Pipefitters and maintenance crews turn threaded steel pipe and fittings in trenches, plant rooms and ceiling voids. Often one hand steadies the pipe, so the other must hold the tool, set it and pull it. They carry it all day and reach with it above their heads. We need a heavy-duty adjustable pipe wrench for this work.

The wrench must set to any pipe in its range with the thumb of the hand that holds it, and keep that setting while it is used and shaken about. It must bite harder as the user pulls, let go on the back stroke and bite again without being reset. Driving one way is enough, since the user can turn it over. It will meet rain, mud, grit and thread sealant, and must be easy to open for cleaning. It often works on short pieces of pipe between two fittings, which limits its thickness along the pipe.

| Need | Target or limit |
|---|---|
| Yearly volume | 50,000 |
| Steel pipe | 1/2 to 1 1/2 in nominal, 21.3 to 48.3 mm outside |
| Moment on any of these pipes, from an 800 N pull 51 mm from the handle's end | at least 180 N m |
| Proof moment, loaded at the same point, on a 40 mm bar (buyers' standard) | 1,299 N m, no crack or permanent set |
| Hardness of the teeth (buyers' standard) | at least 55 HRC |
| Mass | at most 1.2 kg |
| Length, jaws shut | at most 355 mm |
| Thickness along the pipe, anywhere | at most 35 mm |
| Storage | hangs on an 8 mm hook |
| Works cost | at most €16 |

---

**What the pull does to the wrench**

1. **Length.** An 800 N pull must give 180 N m, so the lever has to be at least 225 mm. I put the load point 244 mm behind the fixed jaw's face. With the pipe's radius added, the lever is 255 mm on the smallest pipe and 264 mm on the 40 mm bar. The wrench is then 319 mm long when shut.

2. **Proof load.** On the bar, 1,299 N m / 0.264 m = 4.9 kN at the grip. If the jaws share the moment as a couple, each drags sideways with about 1,299 / 0.040 = 32 kN. I estimate the clamping force at 45 kN, with a range of 33 to 60 kN depending on how tightly the nut is set. The load at the grip is six times a hard hand pull, and it sizes the jaws and the handle.

**A jaw that slides, rocks and stays set**

3. **Screw, not notches.** Rocking the hook jaw closes the gap by an estimated 1.9 mm on a 40 mm bar. Slack and flex use up about 1.25 mm of that at a full hand pull. Notched settings would need steps well under a millimetre, too fine to be strong. A nut on a threaded shank sets any gap. Its pitch is 5 mm on a mean diameter of 20.7 mm, a lead angle of 4.4°. That is below the friction angle of oiled steel (about 6° at a friction of 0.1), so load on the jaw does not turn the nut.

4. **Flat shank.** A round 23 mm shank could turn in its hole and would need a key. Even at the full 35 mm thickness its housing would keep cheeks of only 5.8 mm. A shank 13 mm thick, threaded on its two narrow edges, cannot turn in a 13.4 mm channel. It leaves 6.3 mm cheeks in a head only 26 mm thick.

5. **One-piece housing.** A separate pivoting frame would also let the hook rock, but it adds a forging, a pin and their machining. The cost aim rules it out. Instead the channel is 30 mm high around a 23 mm shank, so hook and nut rock together about the nut's middle, 3° inward and 2.5° outward on pipe in the range. The faces of the nut's window are crowned to a 150 mm radius, so the nut can roll on them.

6. **Two springs.** One spring would push the hook against one stop. Two bowed strips, one on each edge of the shank, hold it between its stops. Entering pipe rocks the hook open against the outer spring, which gives the first bite. On the back stroke the pipe rides over the shallow tooth flanks, and the springs then return the hook.

**Where the force goes**

7. **Handle.** The mass limit decides the material. The handle takes about half of the estimated 1.05 kg. A steel one scaled to a 600 MPa yield would still weigh about 1.7 times as much and bring the wrench to some 1.4 kg. I choose aluminium 6061-T6. The beam is an I, 28 mm thick and about 27 mm deep behind the lugs, with a 13 mm web. Its worst plain section carries 4.9 kN × 137 mm / 2,900 mm³ = 230 MPa, against a yield of 275 MPa.

8. **Hook jaw.** 50CrMo4 carries the clamping force through the throat, estimated at 1,190 MPa against a yield of 1,350 MPa. That calls for a tough temper, 47 HRC, at which the teeth would fall 8 HRC short. They are induction hardened afterwards to 57 ± 2 HRC, clear of the throat, at the price of a second heat treatment and a steel with more carbon than 42CrMo4. The tooth nearest the throat is milled off, as its root lies 2 mm from the fillet. The next root lies 5 mm from the fillet, and the smallest pipe bears 2 mm further on.

9. **Heel jaw.** This is a separate hard steel block, because aluminium teeth would not bite steel pipe. It bears on about 500 mm² of milled seat, so 45 kN gives 90 MPa. Two lips locate its inner end, but they offer less than 40 mm². The whole 32 kN there would exceed 800 MPa. A steel nose therefore reaches between the cheeks and meets the shank when the hook has rocked fully inward, so the jaws' opposed sideways pulls can meet steel on steel.

10. **Teeth.** Both jaws have a 3 mm pitch and teeth about 1.2 mm deep, measured to the rounded roots. The hook's teeth lean toward the shank and the heel's toward the mouth, so one direction of pull bites and the other slips. The faces splay by 2.5° to let the pipe in.

11. **Nut.** It is 31 mm across and 17 mm long, open to the thumb on both faces and on the back. It bears straight on the aluminium cheeks. A steel washer would spread the load better, but it is one more loose piece in a part users remove for cleaning. Since the proof load dents the cheeks, a hard steel plate must take the nut, fixed so deep in the handle that the window keeps its length and crown; its thickness has to be worked out.

**Making 50,000 a year**

- **Handle:** drop forged, solution treated and aged to T6, milled, broached, drilled and powder coated. The volume pays for dies. The shape gives 3° draft from the middle plane, a straight way through for the broach and 4 mm corners in the window. One 40 mm slot cutter, 8 mm wide, makes the tongue slot and all three spring recesses.
- **Hook jaw:** drop forged, shank turned and threaded, teeth milled, hardened and tempered, teeth induction hardened, blackened, sides ground. It has 5° draft, 0.4 mm of grinding stock a side, a centre hole in the tail and a sloping run-out for the turning tool.
- **Heel jaw:** drop forged, milled, drilled while soft, hardened, ground and oiled. Tooth roots have a 0.5 mm radius.
- **Nut:** C45 bar, turned, threaded, knurled, hardened and blackened.
- **Springs:** hard spring strip, blanked and bent in a progressive die, tumbled and oiled. Inside bend radii are four thicknesses.
- **Bought:** one standard 4 × 32 mm round-head steel rivet. Over the 26 mm grip it leaves 6 mm for the second head.

**Putting it together**

1. Clip the leaf spring round the outer wall of the channel.
2. Slide in the heel spring from the front.
3. Push the heel jaw onto its seat, which traps that spring.
4. Insert the rivet and spin its second head.
5. Drop the nut into its window.
6. Push in the hook jaw and turn the nut to draw it home.
7. Oil the thread, then check travel, spring return and grip on a bar.

**Check against the brief**

| Target | Verdict |
|---|---|
| 21.3 to 48.3 mm pipe | Met: 60 mm of travel, with the thread filling the nut throughout |
| 180 N m at 800 N | The lever suffices: 204 N m on the smallest pipe. Grip isn't shown there: the jaws drag with 204 / 0.0213 = 9.6 kN, against 5.3 kN on the bar, and the hook, bearing nearer the shank, closes by less than 1.9 mm. Slack and flex must be worked out for this pipe, and the rocking widened if they use it up; the teeth's grip there is to be tested |
| 1,299 N m without set | Missed: the plain sections hold at 45 kN, but at 60 kN the throat's surface yields (1,190 × 60 / 45 = 1,590 MPa). Even at 45 kN I expect local yielding at the throat's fillet and a window corner, and the nut dents its seat by an estimated 0.07 to 0.4 mm. Cracking and the lips must be proof tested. The throat needs over 1,590 / 1,350 = 1.18 times its section modulus and a larger fillet, still clear of the hardened teeth; the jaws may then stop short of shutting, as long as they take 21.3 mm pipe. The window's corner needs a larger radius, and the nut more chamfer to rock past it. All this is to be worked out with the added mass |
| Teeth 55 HRC | Met by specification: both jaws are 50CrMo4 with teeth at 57 ± 2 HRC, so at least 57 − 2 = 55. A nominal 55 would leave about half the heels below. The hardness must be checked in each batch, and the hook's unhardened throat on a cut-up first sample |
| 1.2 kg | Met by estimate as modelled, 1.05 kg; the stronger throat and the nut's plate must stay within the remaining 0.15 kg; weigh the first samples |
| 355 mm shut | Met: 319 mm; with the stronger throat at most 319 + 21 = 340 mm |
| 35 mm thick | Met: 31 mm, under 32 mm with play |
| 8 mm hook | Met: the hole is 9.8 mm wide at its round end |
| €16 | Not costed, and release waits for that sum; served by the one-piece housing and a standard rivet; the hook's second hardening and the nut's plate add to it |
| Setting, bite and release | To be tested, with spring life and with the unloaded wrench shaken; if the nut creeps, it needs a friction spring |
| Rain, mud, grit, sealant | Open: hook and nut unscrew for cleaning, but the springs stay in, their oil washes off, and wet steel corrodes the aluminium it touches. Salt spray and grit tests must show whether the springs need stainless strip and the steel parts a better coating |

As modelled, at a full hand pull the nut still beds into its seat by an estimated 0.015 mm. Nothing stops the hook from being unscrewed past 60 mm; this allows cleaning, but the user must stop while 8 mm of the tail still shows behind the nut. Overhead, a jaw on too little thread could let go, so the shank has a mark on each side that comes out of the housing at 60 mm: a rib across its black recess, ground bright with the sides. The shank's tail helps a thumb free the jaw, but its lever about the nut shrinks from 77 mm shut to 17 mm at 60 mm.

Not yet in the model below, and each holding up release:
- the throat, the larger radii, the nut's plate and its larger chamfer, until the proof load leaves no set

design.py (build123d, millimetres) builds the pieces and their assembly, and ends with product, the parts list, where each made piece names the folder of its shop programs. Its other words: bodies: what moves as one, the first standing still; joins: how the copies of a body hold; joints: a tree, each at 0 in the pose drawn; after: joints that move first; holds_by: the pair that keeps a setting, or hand, or load; flexible: thin and springy; stops: copies that meet at the end of a range; couples: gears, screws, belts and cables; order: each copy with the way it comes from, and how far; show: about six seconds of the product at work; stands: false if it is held, hung or bolted down; comes_out: pulls right out; bends: pressed aside as the other moves; yearly: how many are made in a year; spec: the ratings, loads, sizes and flows of such a product; turn: leaves its place by turning.

FILE: design.py
"""Straight heavy-duty pipe wrench, 350 mm (14 in), with a forged aluminium handle.

Handle and hook jaw: x runs along the shank toward the grip, from the nut's seat; the mouth opens toward -y;
z = 0 is the middle plane, where their dies part. Outlines are lists of corners (x, y, radius).
"""
from math import cos, radians, sin, tan

from build123d import *


OPENING, BAR_D, TEST_MOMENT = 60, 40, 1299

# Handle
HEAD_T, BEAM_T, COLLAR_T, EYE_T, WEB_T = 26, 28, 31, 17, 13  # thicknesses
SWELL_FROM, SWELL_TO, TAPER_X = -22, 4, 72  # the beam is thickest from the nut's window to behind the lugs
HANDLE_DRAFT, HOLE_DRAFT, FLANGE_ROUND, HEAD_ROUND = 3, 6, 3.5, 2
BEAM_Y, WAIST_X, WAIST_HALF, WAIST_R, EYE_X, EYE_R = -34.5, 192, 11.5, 150, 228, 14
CROWN_Y, CROWN_R = 16, 45  # the housing thins toward its top
COLLAR = [(-19, 2, 0), (90, 2, 0), (90, 13, 0), (-6, COLLAR_T / 2, 8), (-19, 12.5, 0)]  # its profile along the shank (x, z, radius)
COLLAR_Y, COLLAR_R, COLLAR_ARC = -4, 100, 38  # across the shank it is an arc
COLLAR_AXIS = Axis((0, COLLAR_Y, COLLAR_T / 2 - COLLAR_R), (1, 0, 0))
HOUSING = [(-45.5, -48.5, 0), (-48.7, -14, 80), (-46.8, 3, 60), (-41, 21.3, 15), (-21, 30.5, 30), (-1.2, 24.8, 13)]
FORGED_WINDOW = [(2.5, 8, 40), (2.5, -15, 4), (17, -15, 4), (17, -1, 0)]  # with stock for the mill
LUG = [(26.5, -2.3, 16), (40, -12.5, 50), (53.5, -20.3, 30)]
HOLE_X = 231.5
HANG_HOLE = [(207, 3.6), (HOLE_X, 4.9)]  # x and half width
RECESS = [(-9.5, 4.3), (WAIST_X, 3.5), (HOLE_X, 4.3)]  # x and half width of its floor
RECESS_SLOPE, RECESS_ROUND = 25, 2

# Teeth of both jaws: square, with the long flank at TOOTH_LEAN to the jaw's face
TEETH, TOOTH_PITCH, TOOTH_LEAN, TOOTH_ROOT_R, GULLET_W = 11, 3, 35, 0.5, 6
TOOTH_DEPTH = TOOTH_PITCH * sin(radians(TOOTH_LEAN)) * cos(radians(TOOTH_LEAN))
FACE_X, FIRST_ROOT, MOUTH_Y = -53.3, -17.8, -48
HOOK_TEETH = Pos(FACE_X - TOOTH_DEPTH, FIRST_ROOT)
LAND_DEPTH = 0.9  # the hook's tooth nearest the throat is milled off this far below the tips, so that the others can be hardened clear of it

# Hook jaw
SHANK_T, JAW_T = 13, 24
FORGE_DRAFT, GRIND, HOOK_ROUND, SMALL_ROUND = 5, 0.4, 3.5, 1
SHANK_HALF, TAIL_X, THROAT_R = 12.5, 86.5, 3.2
TURNED_FROM, SHOULDER_L, SHOULDER_H, GROUND_FROM = -31, 15, 1.5, -49  # the turned edges run out gently toward the throat
CENTRE_DEPTH = 2.5  # 60 degree centre hole in the tail, for the tailstock
BACK = [(-41, SHANK_HALF, 100), (-76.5, 11.2, 22), (-75.3, -31, 55), (-61.7, -48.6, 0)]
BAND = [(-52.2, -49.2, 2.2), (-52.2, -6.5, 5), (-62.8, -6.5, 5), (-62.8, -45.5, 5), (-60.3, -49.2, 3)]  # the pad that bears the teeth
SWELL = {6.2: [(-59, -45), (-67, -35), (-73, -14), (-69, 2), (-57, 8.5), (-49, 3), (-51, -8), (-56, -22)],  # contours of the head, by height
         8.4: [(-58.5, -45), (-64.5, -35), (-68, -15), (-65.5, -3), (-57.5, 1), (-52.5, -2), (-53, -10), (-56, -23)],
         10.4: [(-58, -45), (-61.5, -35), (-61.8, -17), (-61, -9.5), (-57.5, -7.5), (-54.5, -9), (-54.5, -13), (-56, -24)]}
FLUTE, FLUTE_DEPTH, FLUTE_SLOPE = [(-33, 4), (74.5, 4)], 1.5, 30  # the recess in the shank
MARK = [(OPENING - 47.6, -7, 0), (OPENING - 44.4, -7, 0), (OPENING - 44.4, 7, 0), (OPENING - 47.6, 7, 0)]  # a rib across the recess; it leaves the housing at full opening

# Trapezoidal thread, one start, right hand
THREAD_D, PITCH, THREAD_DEPTH, THREAD_ANGLE, GROOVE_TIP = 23, 5, 2.3, 50, 1.5
THREAD_FROM, THREAD_PLAY = -2, 0.2

# Nut
NUT_D, NUT_L, NUT_CHAMFER, NUT_X = 31, 17, 0.8, 1.3
NUT_GROOVE_R, NUT_GROOVE_DEPTH = 2, 0.6
KNURL_TEETH, KNURL_ANGLE, KNURL_DEPTH, KNURL_AT = 48, 30, 0.3, 4.6  # diamond knurl on both bands, either side of the middle
NUT_BORE = THREAD_D - 2 * (THREAD_DEPTH - THREAD_PLAY)
NUT_THREAD_FROM = THREAD_FROM - NUT_X + PITCH / 2
NUT_MIDDLE = NUT_X + NUT_L / 2

# Milled window for the nut and broached channel for the shank; they share one floor
ROCK_SHUT, ROCK_OPEN = 3, 2.5  # degrees that hook and nut rock about the nut's middle
NUT_PLAY, FLOOR_PLAY, SIDE_PLAY = 0.4, 0.4, 0.4
WINDOW_HALF, WINDOW_R = (NUT_L + NUT_PLAY) / 2, 4
WINDOW_CROWN, WINDOW_TOP = 150, 24  # both faces are crowned, so that the nut rolls on the cheeks beside the channel
FLOOR_Y, ROOF_Y, CHANNEL_W, CHANNEL_ROUND = -NUT_D / 2 - FLOOR_PLAY, 14.1, SHANK_T + SIDE_PLAY, 2
CHANNEL_FROM, CHANNEL_TO = -52, 50

# Heel jaw: its origin is the corner of seat and lip; its teeth splay toward the mouth
SEAT_ANGLE, SEAT_R, JAW_SPLAY = 5, 1, 2.5
SEAT = Pos(-44.8, -15.5) * Rot(Z=SEAT_ANGLE)
HEEL_L, HEEL_H, HEEL_CHAMFER = 32.5, 11.5, 0.9
NOSE_H, NOSE_L, NOSE_FLAT, NOSE_W, NOSE_R = 1.2, 7, 5, 11, 5  # the nose on its inner end stops the hook's rocking
HEEL_TEETH = SEAT.inverse() * Pos(FACE_X + 0.15, FIRST_ROOT + 2) * Rot(Z=180 + JAW_SPLAY) * Pos(Y=TEETH * TOOTH_PITCH)
RIVET_D, RIVET_HEAD_D, RIVET_HEAD_H, RIVET_HOLE, RIVET_AT = 4, 7, 2.4, 4.1, (6.5, -23.5)  # DIN 660, bought 4 x 32: 1.5 d stands out for the second head
TONGUE_HOLE = 4.2
SLOT_D, SLOT_W, SLOT_DEPTH = 40, 8, 13.5
SLOT_AT = (SLOT_DEPTH - SLOT_D / 2, RIVET_AT[1])
TONGUE_R, TONGUE_T, TONGUE_L, TONGUE_FILLET = SLOT_D / 2 - 0.8, SLOT_W - 0.2, 23.5, 0.2

# Two bowed springs face each other across the shank. Each bears on it at two knees, so that together they resist its rocking.
# Their middle lines are corners (x, distance from the shank's edge); narrow hooks keep them in when the hook jaw is out.
LEAF_T, LEAF_W, LEAF_BEND_R, TAB_W = 0.4, 11, 1.6, 7
KNEES = [(-29, LEAF_T / 2), (-8, LEAF_T / 2)]
LEAF_LINE = [(-39.1, 6.9), (-41.5, 5.6), (-41.5, 2.7), *KNEES, (-0.7, 2.9), (-0.7, 5.6), (-2.9, 6.9)]  # clips round the outer wall
HEEL_LINE = [(-39.7, 11.3), (-43.2, 9.6), (-43.5, 4.7), *KNEES, (-2.4, 4.35), (-0.9, 3.8)]  # hooks in behind the heel jaw
LEAF_WIDE, HEEL_WIDE = (-37.5, -4), (-39, -4)  # between these x they have their full width
LEAF_FREE, HEEL_FREE = (5.5, 4.5), (6, 4.5)  # degrees by which the knees are bent further when free: about 10 N at each
CLIP_RECESSES, HEEL_RECESS = [(-58.7, 21), (16.7, 21)], (3 - SLOT_D / 2, -2.5)  # centres of the slot cutter's cuts for the hooks

CENTRED_YZ = (Align.MIN, Align.CENTER, Align.CENTER)


def outline(corners):
    """A face from corners (x, y, radius)."""
    with BuildSketch(mode=Mode.PRIVATE) as sketch:
        with BuildLine():
            FilletPolyline([c[:2] for c in corners], radius=[c[2] for c in corners], close=True)
        make_face()
    return sketch.sketch


def strip(stations, y):
    """A round-ended face along x, through stations (x, half width)."""
    lower = [Vector(x, y - half) for x, half in stations]
    upper = [Vector(x, y + half) for x, half in reversed(stations)]
    with BuildSketch(mode=Mode.PRIVATE) as sketch:
        with BuildLine():
            for side, other in ((lower, upper), (upper, lower)):
                FilletPolyline(side, radius=WAIST_R) if len(side) > 2 else Line(side)
                TangentArc(side[-1], other[0], tangent=side[-1] - side[-2])
        make_face()
    return sketch.sketch


def drafted(face, height, angle):
    """The face raised by height, its walls leaning in by angle."""
    with BuildPart(mode=Mode.PRIVATE) as prism:
        extrude(face, height, dir=(0, 0, 1))
        draft(prism.faces().filter_by(Plane.XY, reverse=True), Plane.XY, angle)
    return prism.part


def rim(part, angle):
    """The edges, above the middle plane, of the walls that have this draft."""
    edges = [e for f in part.faces() if abs(f.normal_at().Z - sin(radians(angle))) < 1e-4 for e in f.edges()]
    return ShapeList(e for e in edges if edges.count(e) == 1 and e.center().Z > 0.01)


def round_rim(half):
    """Rounds the outer edges of this half of the handle: the flanges more than the head."""
    for in_head, radius in ((False, FLANGE_ROUND), (True, HEAD_ROUND)):
        edges = [e for e in rim(half.part, HANDLE_DRAFT) if min(v.Z for v in e.vertices()) > EYE_T / 2]
        fillet([e for e in edges if (e.center().X < FORGED_WINDOW[-1][0] + 1 and e.center().Y > BEAM_Y - WAIST_HALF) == in_head], radius)


def gullets(place, count):
    """The gaps between the teeth of a jaw that faces +x, from the root of the first."""
    with BuildSketch(mode=Mode.PRIVATE) as sketch:
        with Locations([place * Pos(Y=-k * TOOTH_PITCH) * Rot(Z=-TOOTH_LEAN) for k in range(count)]):
            RectangleRounded(2 * GULLET_W, GULLET_W, TOOTH_ROOT_R, align=Align.MIN)
    return sketch.sketch


def thread_groove(floor, mouth):
    """One turn of the thread's groove about z, from the radius of its floor to that of its mouth."""
    half = GROOVE_TIP / 2 + abs(mouth - floor) * tan(radians(THREAD_ANGLE / 2))
    with BuildPart(mode=Mode.PRIVATE) as groove:
        with BuildLine():
            Helix(PITCH, PITCH, floor)
        with BuildSketch(Plane.XZ):
            add(outline([(floor, -GROOVE_TIP / 2, 0), (mouth, -half, 0), (mouth, half, 0), (floor, GROOVE_TIP / 2, 0)]))
        sweep(is_frenet=True)
    return groove.part


def handle_forging():
    """The handle as forged and trimmed."""
    corners = [(EYE_X, BEAM_Y - EYE_R, 0), (WAIST_X, BEAM_Y - WAIST_HALF, WAIST_R), *HOUSING,
               *FORGED_WINDOW, *LUG,
               (WAIST_X, BEAM_Y + WAIST_HALF, WAIST_R), (EYE_X, BEAM_Y + EYE_R, 0)]
    front, end = 1.5 * HOUSING[0][0], EYE_X + 1.5 * EYE_R
    with BuildSketch() as plan:
        with BuildLine():
            FilletPolyline([c[:2] for c in corners], radius=[c[2] for c in corners[1:-1]])
            TangentArc(corners[-1][:2], corners[0][:2], tangent=(EYE_X - WAIST_X, EYE_R - WAIST_HALF))
        make_face()
    walls = drafted(plan.sketch, COLLAR_T / 2 + 1, HANDLE_DRAFT)
    with BuildPart() as collar:  # it rises from the head to the nut's seat and runs out along the lugs
        with BuildSketch(Plane(COLLAR_AXIS.position, x_dir=(1, 0, 0), z_dir=(0, -1, 0)).rotated((-COLLAR_ARC / 2, 0, 0))):
            add(Pos(Y=COLLAR_R - COLLAR_T / 2) * outline(COLLAR))
        revolve(axis=COLLAR_AXIS, revolution_arc=COLLAR_ARC)
        add(walls, mode=Mode.INTERSECT)
        round_rim(collar)
    with BuildPart() as body:
        with BuildSketch(Plane.XZ):  # head and tapering beam
            add(outline([(front, 0, 0), (end, 0, 0), (end, EYE_T / 2, 0), (TAPER_X, BEAM_T / 2, WAIST_R),
                         (SWELL_TO, BEAM_T / 2, WAIST_R), (SWELL_FROM, HEAD_T / 2, WAIST_R), (front, HEAD_T / 2, 0)]))
        extrude(amount=front, both=True)
        with BuildSketch(Plane.YZ):  # crown of the housing
            with Locations((CROWN_Y, HEAD_T / 2 - CROWN_R)):
                Rectangle(2 * CROWN_R, 2 * CROWN_R, align=Align.MIN)
                Circle(CROWN_R, mode=Mode.SUBTRACT)
        extrude(amount=front, both=True, mode=Mode.SUBTRACT)
        add(walls, mode=Mode.INTERSECT)
        round_rim(body)
        with BuildSketch(Plane.YZ):  # the beam's swell runs out toward the crown
            add(outline([(CROWN_Y, HEAD_T / 2, 0), (CROWN_Y, COLLAR_T / 2, 0), (BEAM_Y, COLLAR_T / 2, 0)]))
        extrude(amount=front, both=True, mode=Mode.SUBTRACT)
        add(collar.part)
        with Locations((0, 0, WEB_T / 2)):  # the recess that makes the beam an I
            add(drafted(strip(RECESS, BEAM_Y), HEAD_T / 2, -RECESS_SLOPE), mode=Mode.SUBTRACT)
        fillet(rim(body.part, RECESS_SLOPE), RECESS_ROUND)
        add(drafted(strip(HANG_HOLE, BEAM_Y), HEAD_T / 2, -HOLE_DRAFT), mode=Mode.SUBTRACT)
        mirror(about=Plane.XY)
    return body.part


def window():
    """The nut's window as milled: its crowned faces are the nut's seat and the lugs' backing."""
    with BuildSketch(mode=Mode.PRIVATE) as sketch:
        with Locations((NUT_MIDDLE, FLOOR_Y)):
            Rectangle(2 * NUT_L, WINDOW_TOP - FLOOR_Y, align=(Align.CENTER, Align.MIN))
        with Locations([(NUT_MIDDLE + side * (WINDOW_HALF + WINDOW_CROWN), 0) for side in (1, -1)]):
            Circle(WINDOW_CROWN, mode=Mode.SUBTRACT)
        fillet(sketch.vertices().group_by(Axis.Y)[0], WINDOW_R)
    return sketch.sketch


def make_handle():
    with BuildPart() as handle:
        add(handle_forging())
        extrude(window(), COLLAR_T, both=True, mode=Mode.SUBTRACT)
        with BuildSketch(Plane.YZ.offset(CHANNEL_FROM)):  # the channel runs through the housing and on between the lugs
            with Locations((FLOOR_Y, 0)):
                RectangleRounded(ROOF_Y - FLOOR_Y, CHANNEL_W, CHANNEL_ROUND, align=(Align.MIN, Align.CENTER))
        extrude(amount=CHANNEL_TO - CHANNEL_FROM, mode=Mode.SUBTRACT)
        with BuildSketch(SEAT):  # seat for the heel jaw, and the lips that locate it
            RectangleRounded(HEEL_H, 2 * HEEL_L, SEAT_R, align=Align.MAX)
        extrude(amount=HEAD_T, both=True, mode=Mode.SUBTRACT)
        with Locations(SEAT * Pos(SLOT_AT), SEAT * Pos(HEEL_RECESS), *CLIP_RECESSES):
            Cylinder(SLOT_D / 2, SLOT_W, mode=Mode.SUBTRACT)
        with Locations(SEAT * Pos(RIVET_AT)):
            Hole(RIVET_HOLE / 2)
    return handle.part


def hook_forging():
    """The hook jaw as forged and trimmed."""
    tail = [(TAIL_X, side * SHANK_HALF, SHANK_HALF - 0.5) for side in (-1, 1)]
    throat = [(FACE_X + TOOTH_DEPTH / 2, MOUTH_Y, 0), (FACE_X + TOOTH_DEPTH / 2, -SHANK_HALF, THROAT_R)]
    with BuildPart() as hook:
        add(drafted(outline(tail + BACK + throat), SHANK_T / 2 + GRIND, FORGE_DRAFT))
        fillet([e for e in rim(hook.part, FORGE_DRAFT) if e.center().Y > MOUTH_Y + 1], HOOK_ROUND)
        with Locations((0, 0, SHANK_T / 2 - FLUTE_DEPTH)):
            add(drafted(strip(FLUTE, 0), SHANK_T / 2, -FLUTE_SLOPE), mode=Mode.SUBTRACT)
        fillet(rim(hook.part, FLUTE_SLOPE), SMALL_ROUND)
        add(drafted(outline(MARK), SHANK_T / 2 + GRIND, FORGE_DRAFT))
        for z, points in SWELL.items():
            with BuildSketch(Plane.XY.offset(z)):
                with BuildLine():
                    Spline(points, periodic=True)
                make_face()
        loft()
        add(drafted(outline(BAND), JAW_T / 2 + GRIND, FORGE_DRAFT))
        fillet(hook.edges().group_by(Axis.Z)[-1], SMALL_ROUND)
        mirror(about=Plane.XY)
    return hook.part


def make_hook_jaw():
    r = THREAD_D / 2
    with BuildPart() as hook:
        add(hook_forging())
        with BuildSketch():  # the shank's edges are turned up to a sloping shoulder, and its tail is centred
            add(outline([(TURNED_FROM - SHOULDER_L, r + SHOULDER_H, 0), (TURNED_FROM, r, 0), (TAIL_X, r, 0), (TAIL_X, r + SHOULDER_H, 0)]))
            add(outline([(TAIL_X - CENTRE_DEPTH, 0, 0), (TAIL_X, 0, 0), (TAIL_X, CENTRE_DEPTH * tan(radians(30)), 0)]))
        revolve(axis=Axis.X, mode=Mode.SUBTRACT)
        for x, thickness in ((GROUND_FROM, SHANK_T), (FACE_X - JAW_T, JAW_T)):  # the sides of shank and pad are ground
            with Locations([(x, 0, side * (thickness / 2 + 1)) for side in (1, -1)]):
                Box(TAIL_X - x, 3 * abs(MOUTH_Y), 2, align=CENTRED_YZ, mode=Mode.SUBTRACT)
        groove = thread_groove(r - THREAD_DEPTH, r + 0.3)
        with Locations([Pos(X=THREAD_FROM + k * PITCH) * Rot(Y=90) for k in range(int((TAIL_X - THREAD_FROM) / PITCH))]):
            add(groove, mode=Mode.SUBTRACT)
        extrude(gullets(HOOK_TEETH, TEETH), JAW_T, both=True, mode=Mode.SUBTRACT)
        with Locations((FACE_X - LAND_DEPTH, FIRST_ROOT - TOOTH_PITCH / 2, 0)):  # the tooth nearest the throat goes
            Box(GULLET_W, TOOTH_PITCH, 2 * JAW_T, align=CENTRED_YZ, mode=Mode.SUBTRACT)
    return hook.part


def make_nut():
    """About z, from the face that bears on the housing."""
    with BuildPart() as nut:
        with BuildSketch(Plane.XZ) as section:
            with Locations((NUT_BORE / 2, 0)):
                Rectangle((NUT_D - NUT_BORE) / 2, NUT_L, align=Align.MIN)
            chamfer(section.vertices(), NUT_CHAMFER)
            with Locations((NUT_D / 2 + NUT_GROOVE_R - NUT_GROOVE_DEPTH, NUT_L / 2)):
                Circle(NUT_GROOVE_R, mode=Mode.SUBTRACT)
        revolve(axis=Axis.Z)
        groove = thread_groove(THREAD_D / 2 + THREAD_PLAY, NUT_BORE / 2 - 0.3)
        for k in range(-1, int(NUT_L / PITCH) + 2):
            add(Pos(Z=NUT_THREAD_FROM + k * PITCH) * groove, mode=Mode.SUBTRACT)
        vee = Pos(X=NUT_D / 2) * Box(KNURL_DEPTH * 2 ** 0.5, KNURL_DEPTH * 2 ** 0.5, NUT_L / 2, rotation=(0, 0, 45), mode=Mode.PRIVATE)
        for lean in (KNURL_ANGLE, -KNURL_ANGLE):
            with Locations([(0, 0, NUT_L / 2 + side * KNURL_AT) for side in (1, -1)]), PolarLocations(0, KNURL_TEETH):
                add(Rot(X=lean) * vee, mode=Mode.SUBTRACT)
    return nut.part


def tongue_disc(thickness):
    """The disc that the heel jaw's tongue is a part of: it follows the slot in the handle, and its rim has draft."""
    with BuildPart(mode=Mode.PRIVATE) as disc:
        with BuildSketch(Pos(SLOT_AT), mode=Mode.PRIVATE) as circle:
            Circle(TONGUE_R)
        add(drafted(circle.sketch, thickness / 2, FORGE_DRAFT))
        mirror(about=Plane.XY)
    return disc.part


def make_heel_jaw():
    end = [(0, JAW_T / 2, 0), (0, NOSE_W / 2, NOSE_R), (NOSE_H, NOSE_FLAT / 2, 0)]
    with BuildPart() as heel:
        with BuildSketch(Plane.YZ):
            add(outline([(-HEEL_L, -JAW_T / 2, 0), (-HEEL_L, JAW_T / 2, 0), *end, *[(y, -z, radius) for y, z, radius in end[::-1]]]))
        extrude(amount=-NOSE_L)
        Box(HEEL_H, HEEL_L, JAW_T, align=(Align.MAX, Align.MAX, Align.CENTER))
        split(bisect_by=Plane((-HEEL_CHAMFER, 0, 0), z_dir=(-1, -1, 0)))
        with Locations((0, TONGUE_L / 2 - HEEL_L)):
            room = Box(SLOT_D, TONGUE_L, JAW_T, align=CENTRED_YZ, mode=Mode.PRIVATE)
        add(tongue_disc(TONGUE_T) & room)
        seat = heel.faces().filter_by(Plane.YZ).sort_by(Axis.X)[-1]
        fillet([e for e in seat.edges() if abs(e.center().Z) < SLOT_W / 2 and 1 - HEEL_L < e.center().Y < -1], TONGUE_FILLET)
        extrude(gullets(HEEL_TEETH, TEETH + 1), JAW_T, both=True, mode=Mode.SUBTRACT)
        with Locations(RIVET_AT):
            Hole(TONGUE_HOLE / 2)
    return heel.part


def bowed_spring(line, wide):
    """As fitted: the flat between its knees lies on y = 0 and bridges the shank's thread."""
    with BuildPart(mode=Mode.PRIVATE) as leaf:
        with BuildSketch():
            with BuildLine():
                FilletPolyline(line, radius=LEAF_BEND_R + LEAF_T / 2)
            trace(line_width=LEAF_T)
        extrude(amount=LEAF_W / 2, both=True)
        with BuildSketch(Plane.XZ):
            Rectangle(2 * abs(CHANNEL_FROM), TAB_W)
            with Locations((sum(wide) / 2, 0)):
                Rectangle(wide[1] - wide[0], LEAF_W)
        extrude(amount=2 * LEAF_W, both=True, mode=Mode.INTERSECT)
    return leaf.part


def make_leaf_spring():
    return bowed_spring(LEAF_LINE, LEAF_WIDE)


def make_heel_spring():
    return bowed_spring(HEEL_LINE, HEEL_WIDE)


def make_rivet():
    """Round-head rivet, as set."""
    with BuildPart() as rivet:
        with BuildSketch(Plane.XZ):
            with BuildLine():
                Polyline((0, RIVET_HEAD_H), (0, -HEAD_T / 2), (RIVET_D / 2, -HEAD_T / 2), (RIVET_D / 2, 0), (RIVET_HEAD_D / 2, 0))
                TangentArc((0, RIVET_HEAD_H), (RIVET_HEAD_D / 2, 0), tangent=(1, 0))
            make_face()
        revolve(axis=Axis.Z)
        mirror(about=Plane.XY.offset(-HEAD_T / 2))
    return rivet.part

POSE = Pos(Z=NUT_D / 2) * Rot(Z=90)


def at(x, y):
    """Where a point of the handle's middle plane lies in the assembly."""
    return (POSE * Pos(x, y)).position


if __name__ == "__main__":
    assembly = Compound(children=[
        POSE * make_handle(),  # Handle-1
        POSE * make_hook_jaw(),  # Hook jaw-1
        POSE * Pos(X=NUT_X) * Rot(Y=90) * make_nut(),  # Nut-1
        POSE * SEAT * make_heel_jaw(),  # Heel jaw-1
        POSE * SEAT * Pos(*RIVET_AT, HEAD_T / 2) * make_rivet(),  # Rivet-1
        POSE * Pos(Y=THREAD_D / 2) * make_leaf_spring(),  # Leaf spring-1
        POSE * Pos(Y=-THREAD_D / 2) * Rot(X=180) * make_heel_spring(),  # Heel spring-1
    ])

ON_BAR = 360 * BAR_D / PITCH  # the nut's turn that sets the jaws to the bar
GRIP_X = EYE_X + EYE_R - 51  # where the test load acts
product = {
    "name": "Pipe wrench, 350 mm",
    "yearly": 50000,
    "pieces": {
        "Handle": {"folder": "handle", "material": "aluminium 6061-T6", "finish": "#787675 paint"},
        "Hook jaw": {"folder": "hook_jaw", "material": "alloy steel 50CrMo4", "finish": "blackened steel"},
        "Nut": {"folder": "nut", "material": "steel C45", "finish": "blackened steel"},
        "Heel jaw": {"folder": "heel_jaw", "material": "alloy steel 50CrMo4", "finish": "steel"},
        "Leaf spring": {"folder": "leaf_spring", "material": "spring steel", "finish": "steel", "flexible": True},
        "Heel spring": {"folder": "heel_spring", "material": "spring steel", "finish": "steel", "flexible": True},
        "Rivet": {"bought": f"RIVET {RIVET_D}x{HEAD_T}"},  # named as set, by its grip
    },

    "bodies": {"handle": ["Handle-1"], "hook": ["Hook jaw-1"], "nut": ["Nut-1"]},
    "joins": [["Leaf spring-1", "Handle-1", "snap"]],
    "joints": [
        # Hook and nut float on the springs and rock about the nut at every opening; "at" lies there when the jaws are set to the bar
        {"name": "jaw", "type": "turn-slide", "on": "handle", "moves": "hook", "at": at(NUT_MIDDLE + BAR_D, 0), "axis": [0, -1, 0], "about": [0, 0, 1],
         "range": {"slide": [0, OPENING], "turn": [-ROCK_OPEN, ROCK_SHUT]}, "after": {"nut": ON_BAR}, "comes_out": True,
         "holds_by": ["Leaf spring-1", "Hook jaw-1"]},  # both springs centre the hook, and the self-locking thread keeps the opening
        {"name": "nut", "type": "screw", "on": "hook", "moves": "nut", "at": at(NUT_X, 0), "axis": [0, 1, 0], "pitch": PITCH,
         "range": [0, 360 * OPENING / PITCH], "comes_out": True},
    ],
    # Handle and nut have no mesh: the window traps the nut, so the hook slides as the nut turns on it
    "couples": [{"follows": "jaw.slide", "drive": "nut", "ratio": PITCH / 360, "between": ["Handle-1", "Nut-1"]}],
    "stops": [{"joint": "jaw.slide", "at": 0, "between": ["Hook jaw-1", "Heel jaw-1"]},
              {"joint": "jaw.turn", "at": ROCK_SHUT, "between": ["Hook jaw-1", "Heel jaw-1"]},
              {"joint": "jaw.turn", "at": -ROCK_OPEN, "between": ["Nut-1", "Handle-1"]}],
    "bends": [["Leaf spring-1", "Hook jaw-1"], ["Heel spring-1", "Hook jaw-1"]],
    "order": [
        {"put": ["Handle-1"]},
        {"put": ["Leaf spring-1"], "path": [[6, 0, 0], [0, -55, 0]]},
        {"put": ["Heel spring-1"], "from": [0, -1, 0], "travel": 55},
        {"put": ["Heel jaw-1"], "from": [sin(radians(SEAT_ANGLE)), -cos(radians(SEAT_ANGLE)), 0], "travel": 25},
        {"put": ["Rivet-1"], "from": [0, 0, 1], "travel": 35},  # it goes in with one head, and the second is spun on
        {"put": ["Nut-1"], "from": [-1, 0, 0], "travel": 50},
        {"put": ["Hook jaw-1"], "from": [0, -1, 0], "travel": 140},  # it is pushed as far as the nut, which is then turned to draw it in
    ],
    "show": [{"move": {"nut": ON_BAR}, "seconds": 2},
             *[{"move": {"jaw.turn": angle}, "seconds": 0.45} for angle in (-ROCK_OPEN, ROCK_SHUT, -ROCK_OPEN, ROCK_SHUT, 0)],
             {"move": {"nut": 0}, "seconds": 2}],
    "stands": False,
    "spec": {"size": [78, 320, NUT_D],
             "work": [{"drive": "nut", "by": "finger", "out": "jaw.slide", "travel": OPENING}],
             "loads": [{"on": "Handle-1", "newtons": round(1000 * TEST_MOMENT / (GRIP_X - FACE_X + BAR_D / 2)), "way": [1, 0, 0], "at": at(GRIP_X, BEAM_Y)}]},
}
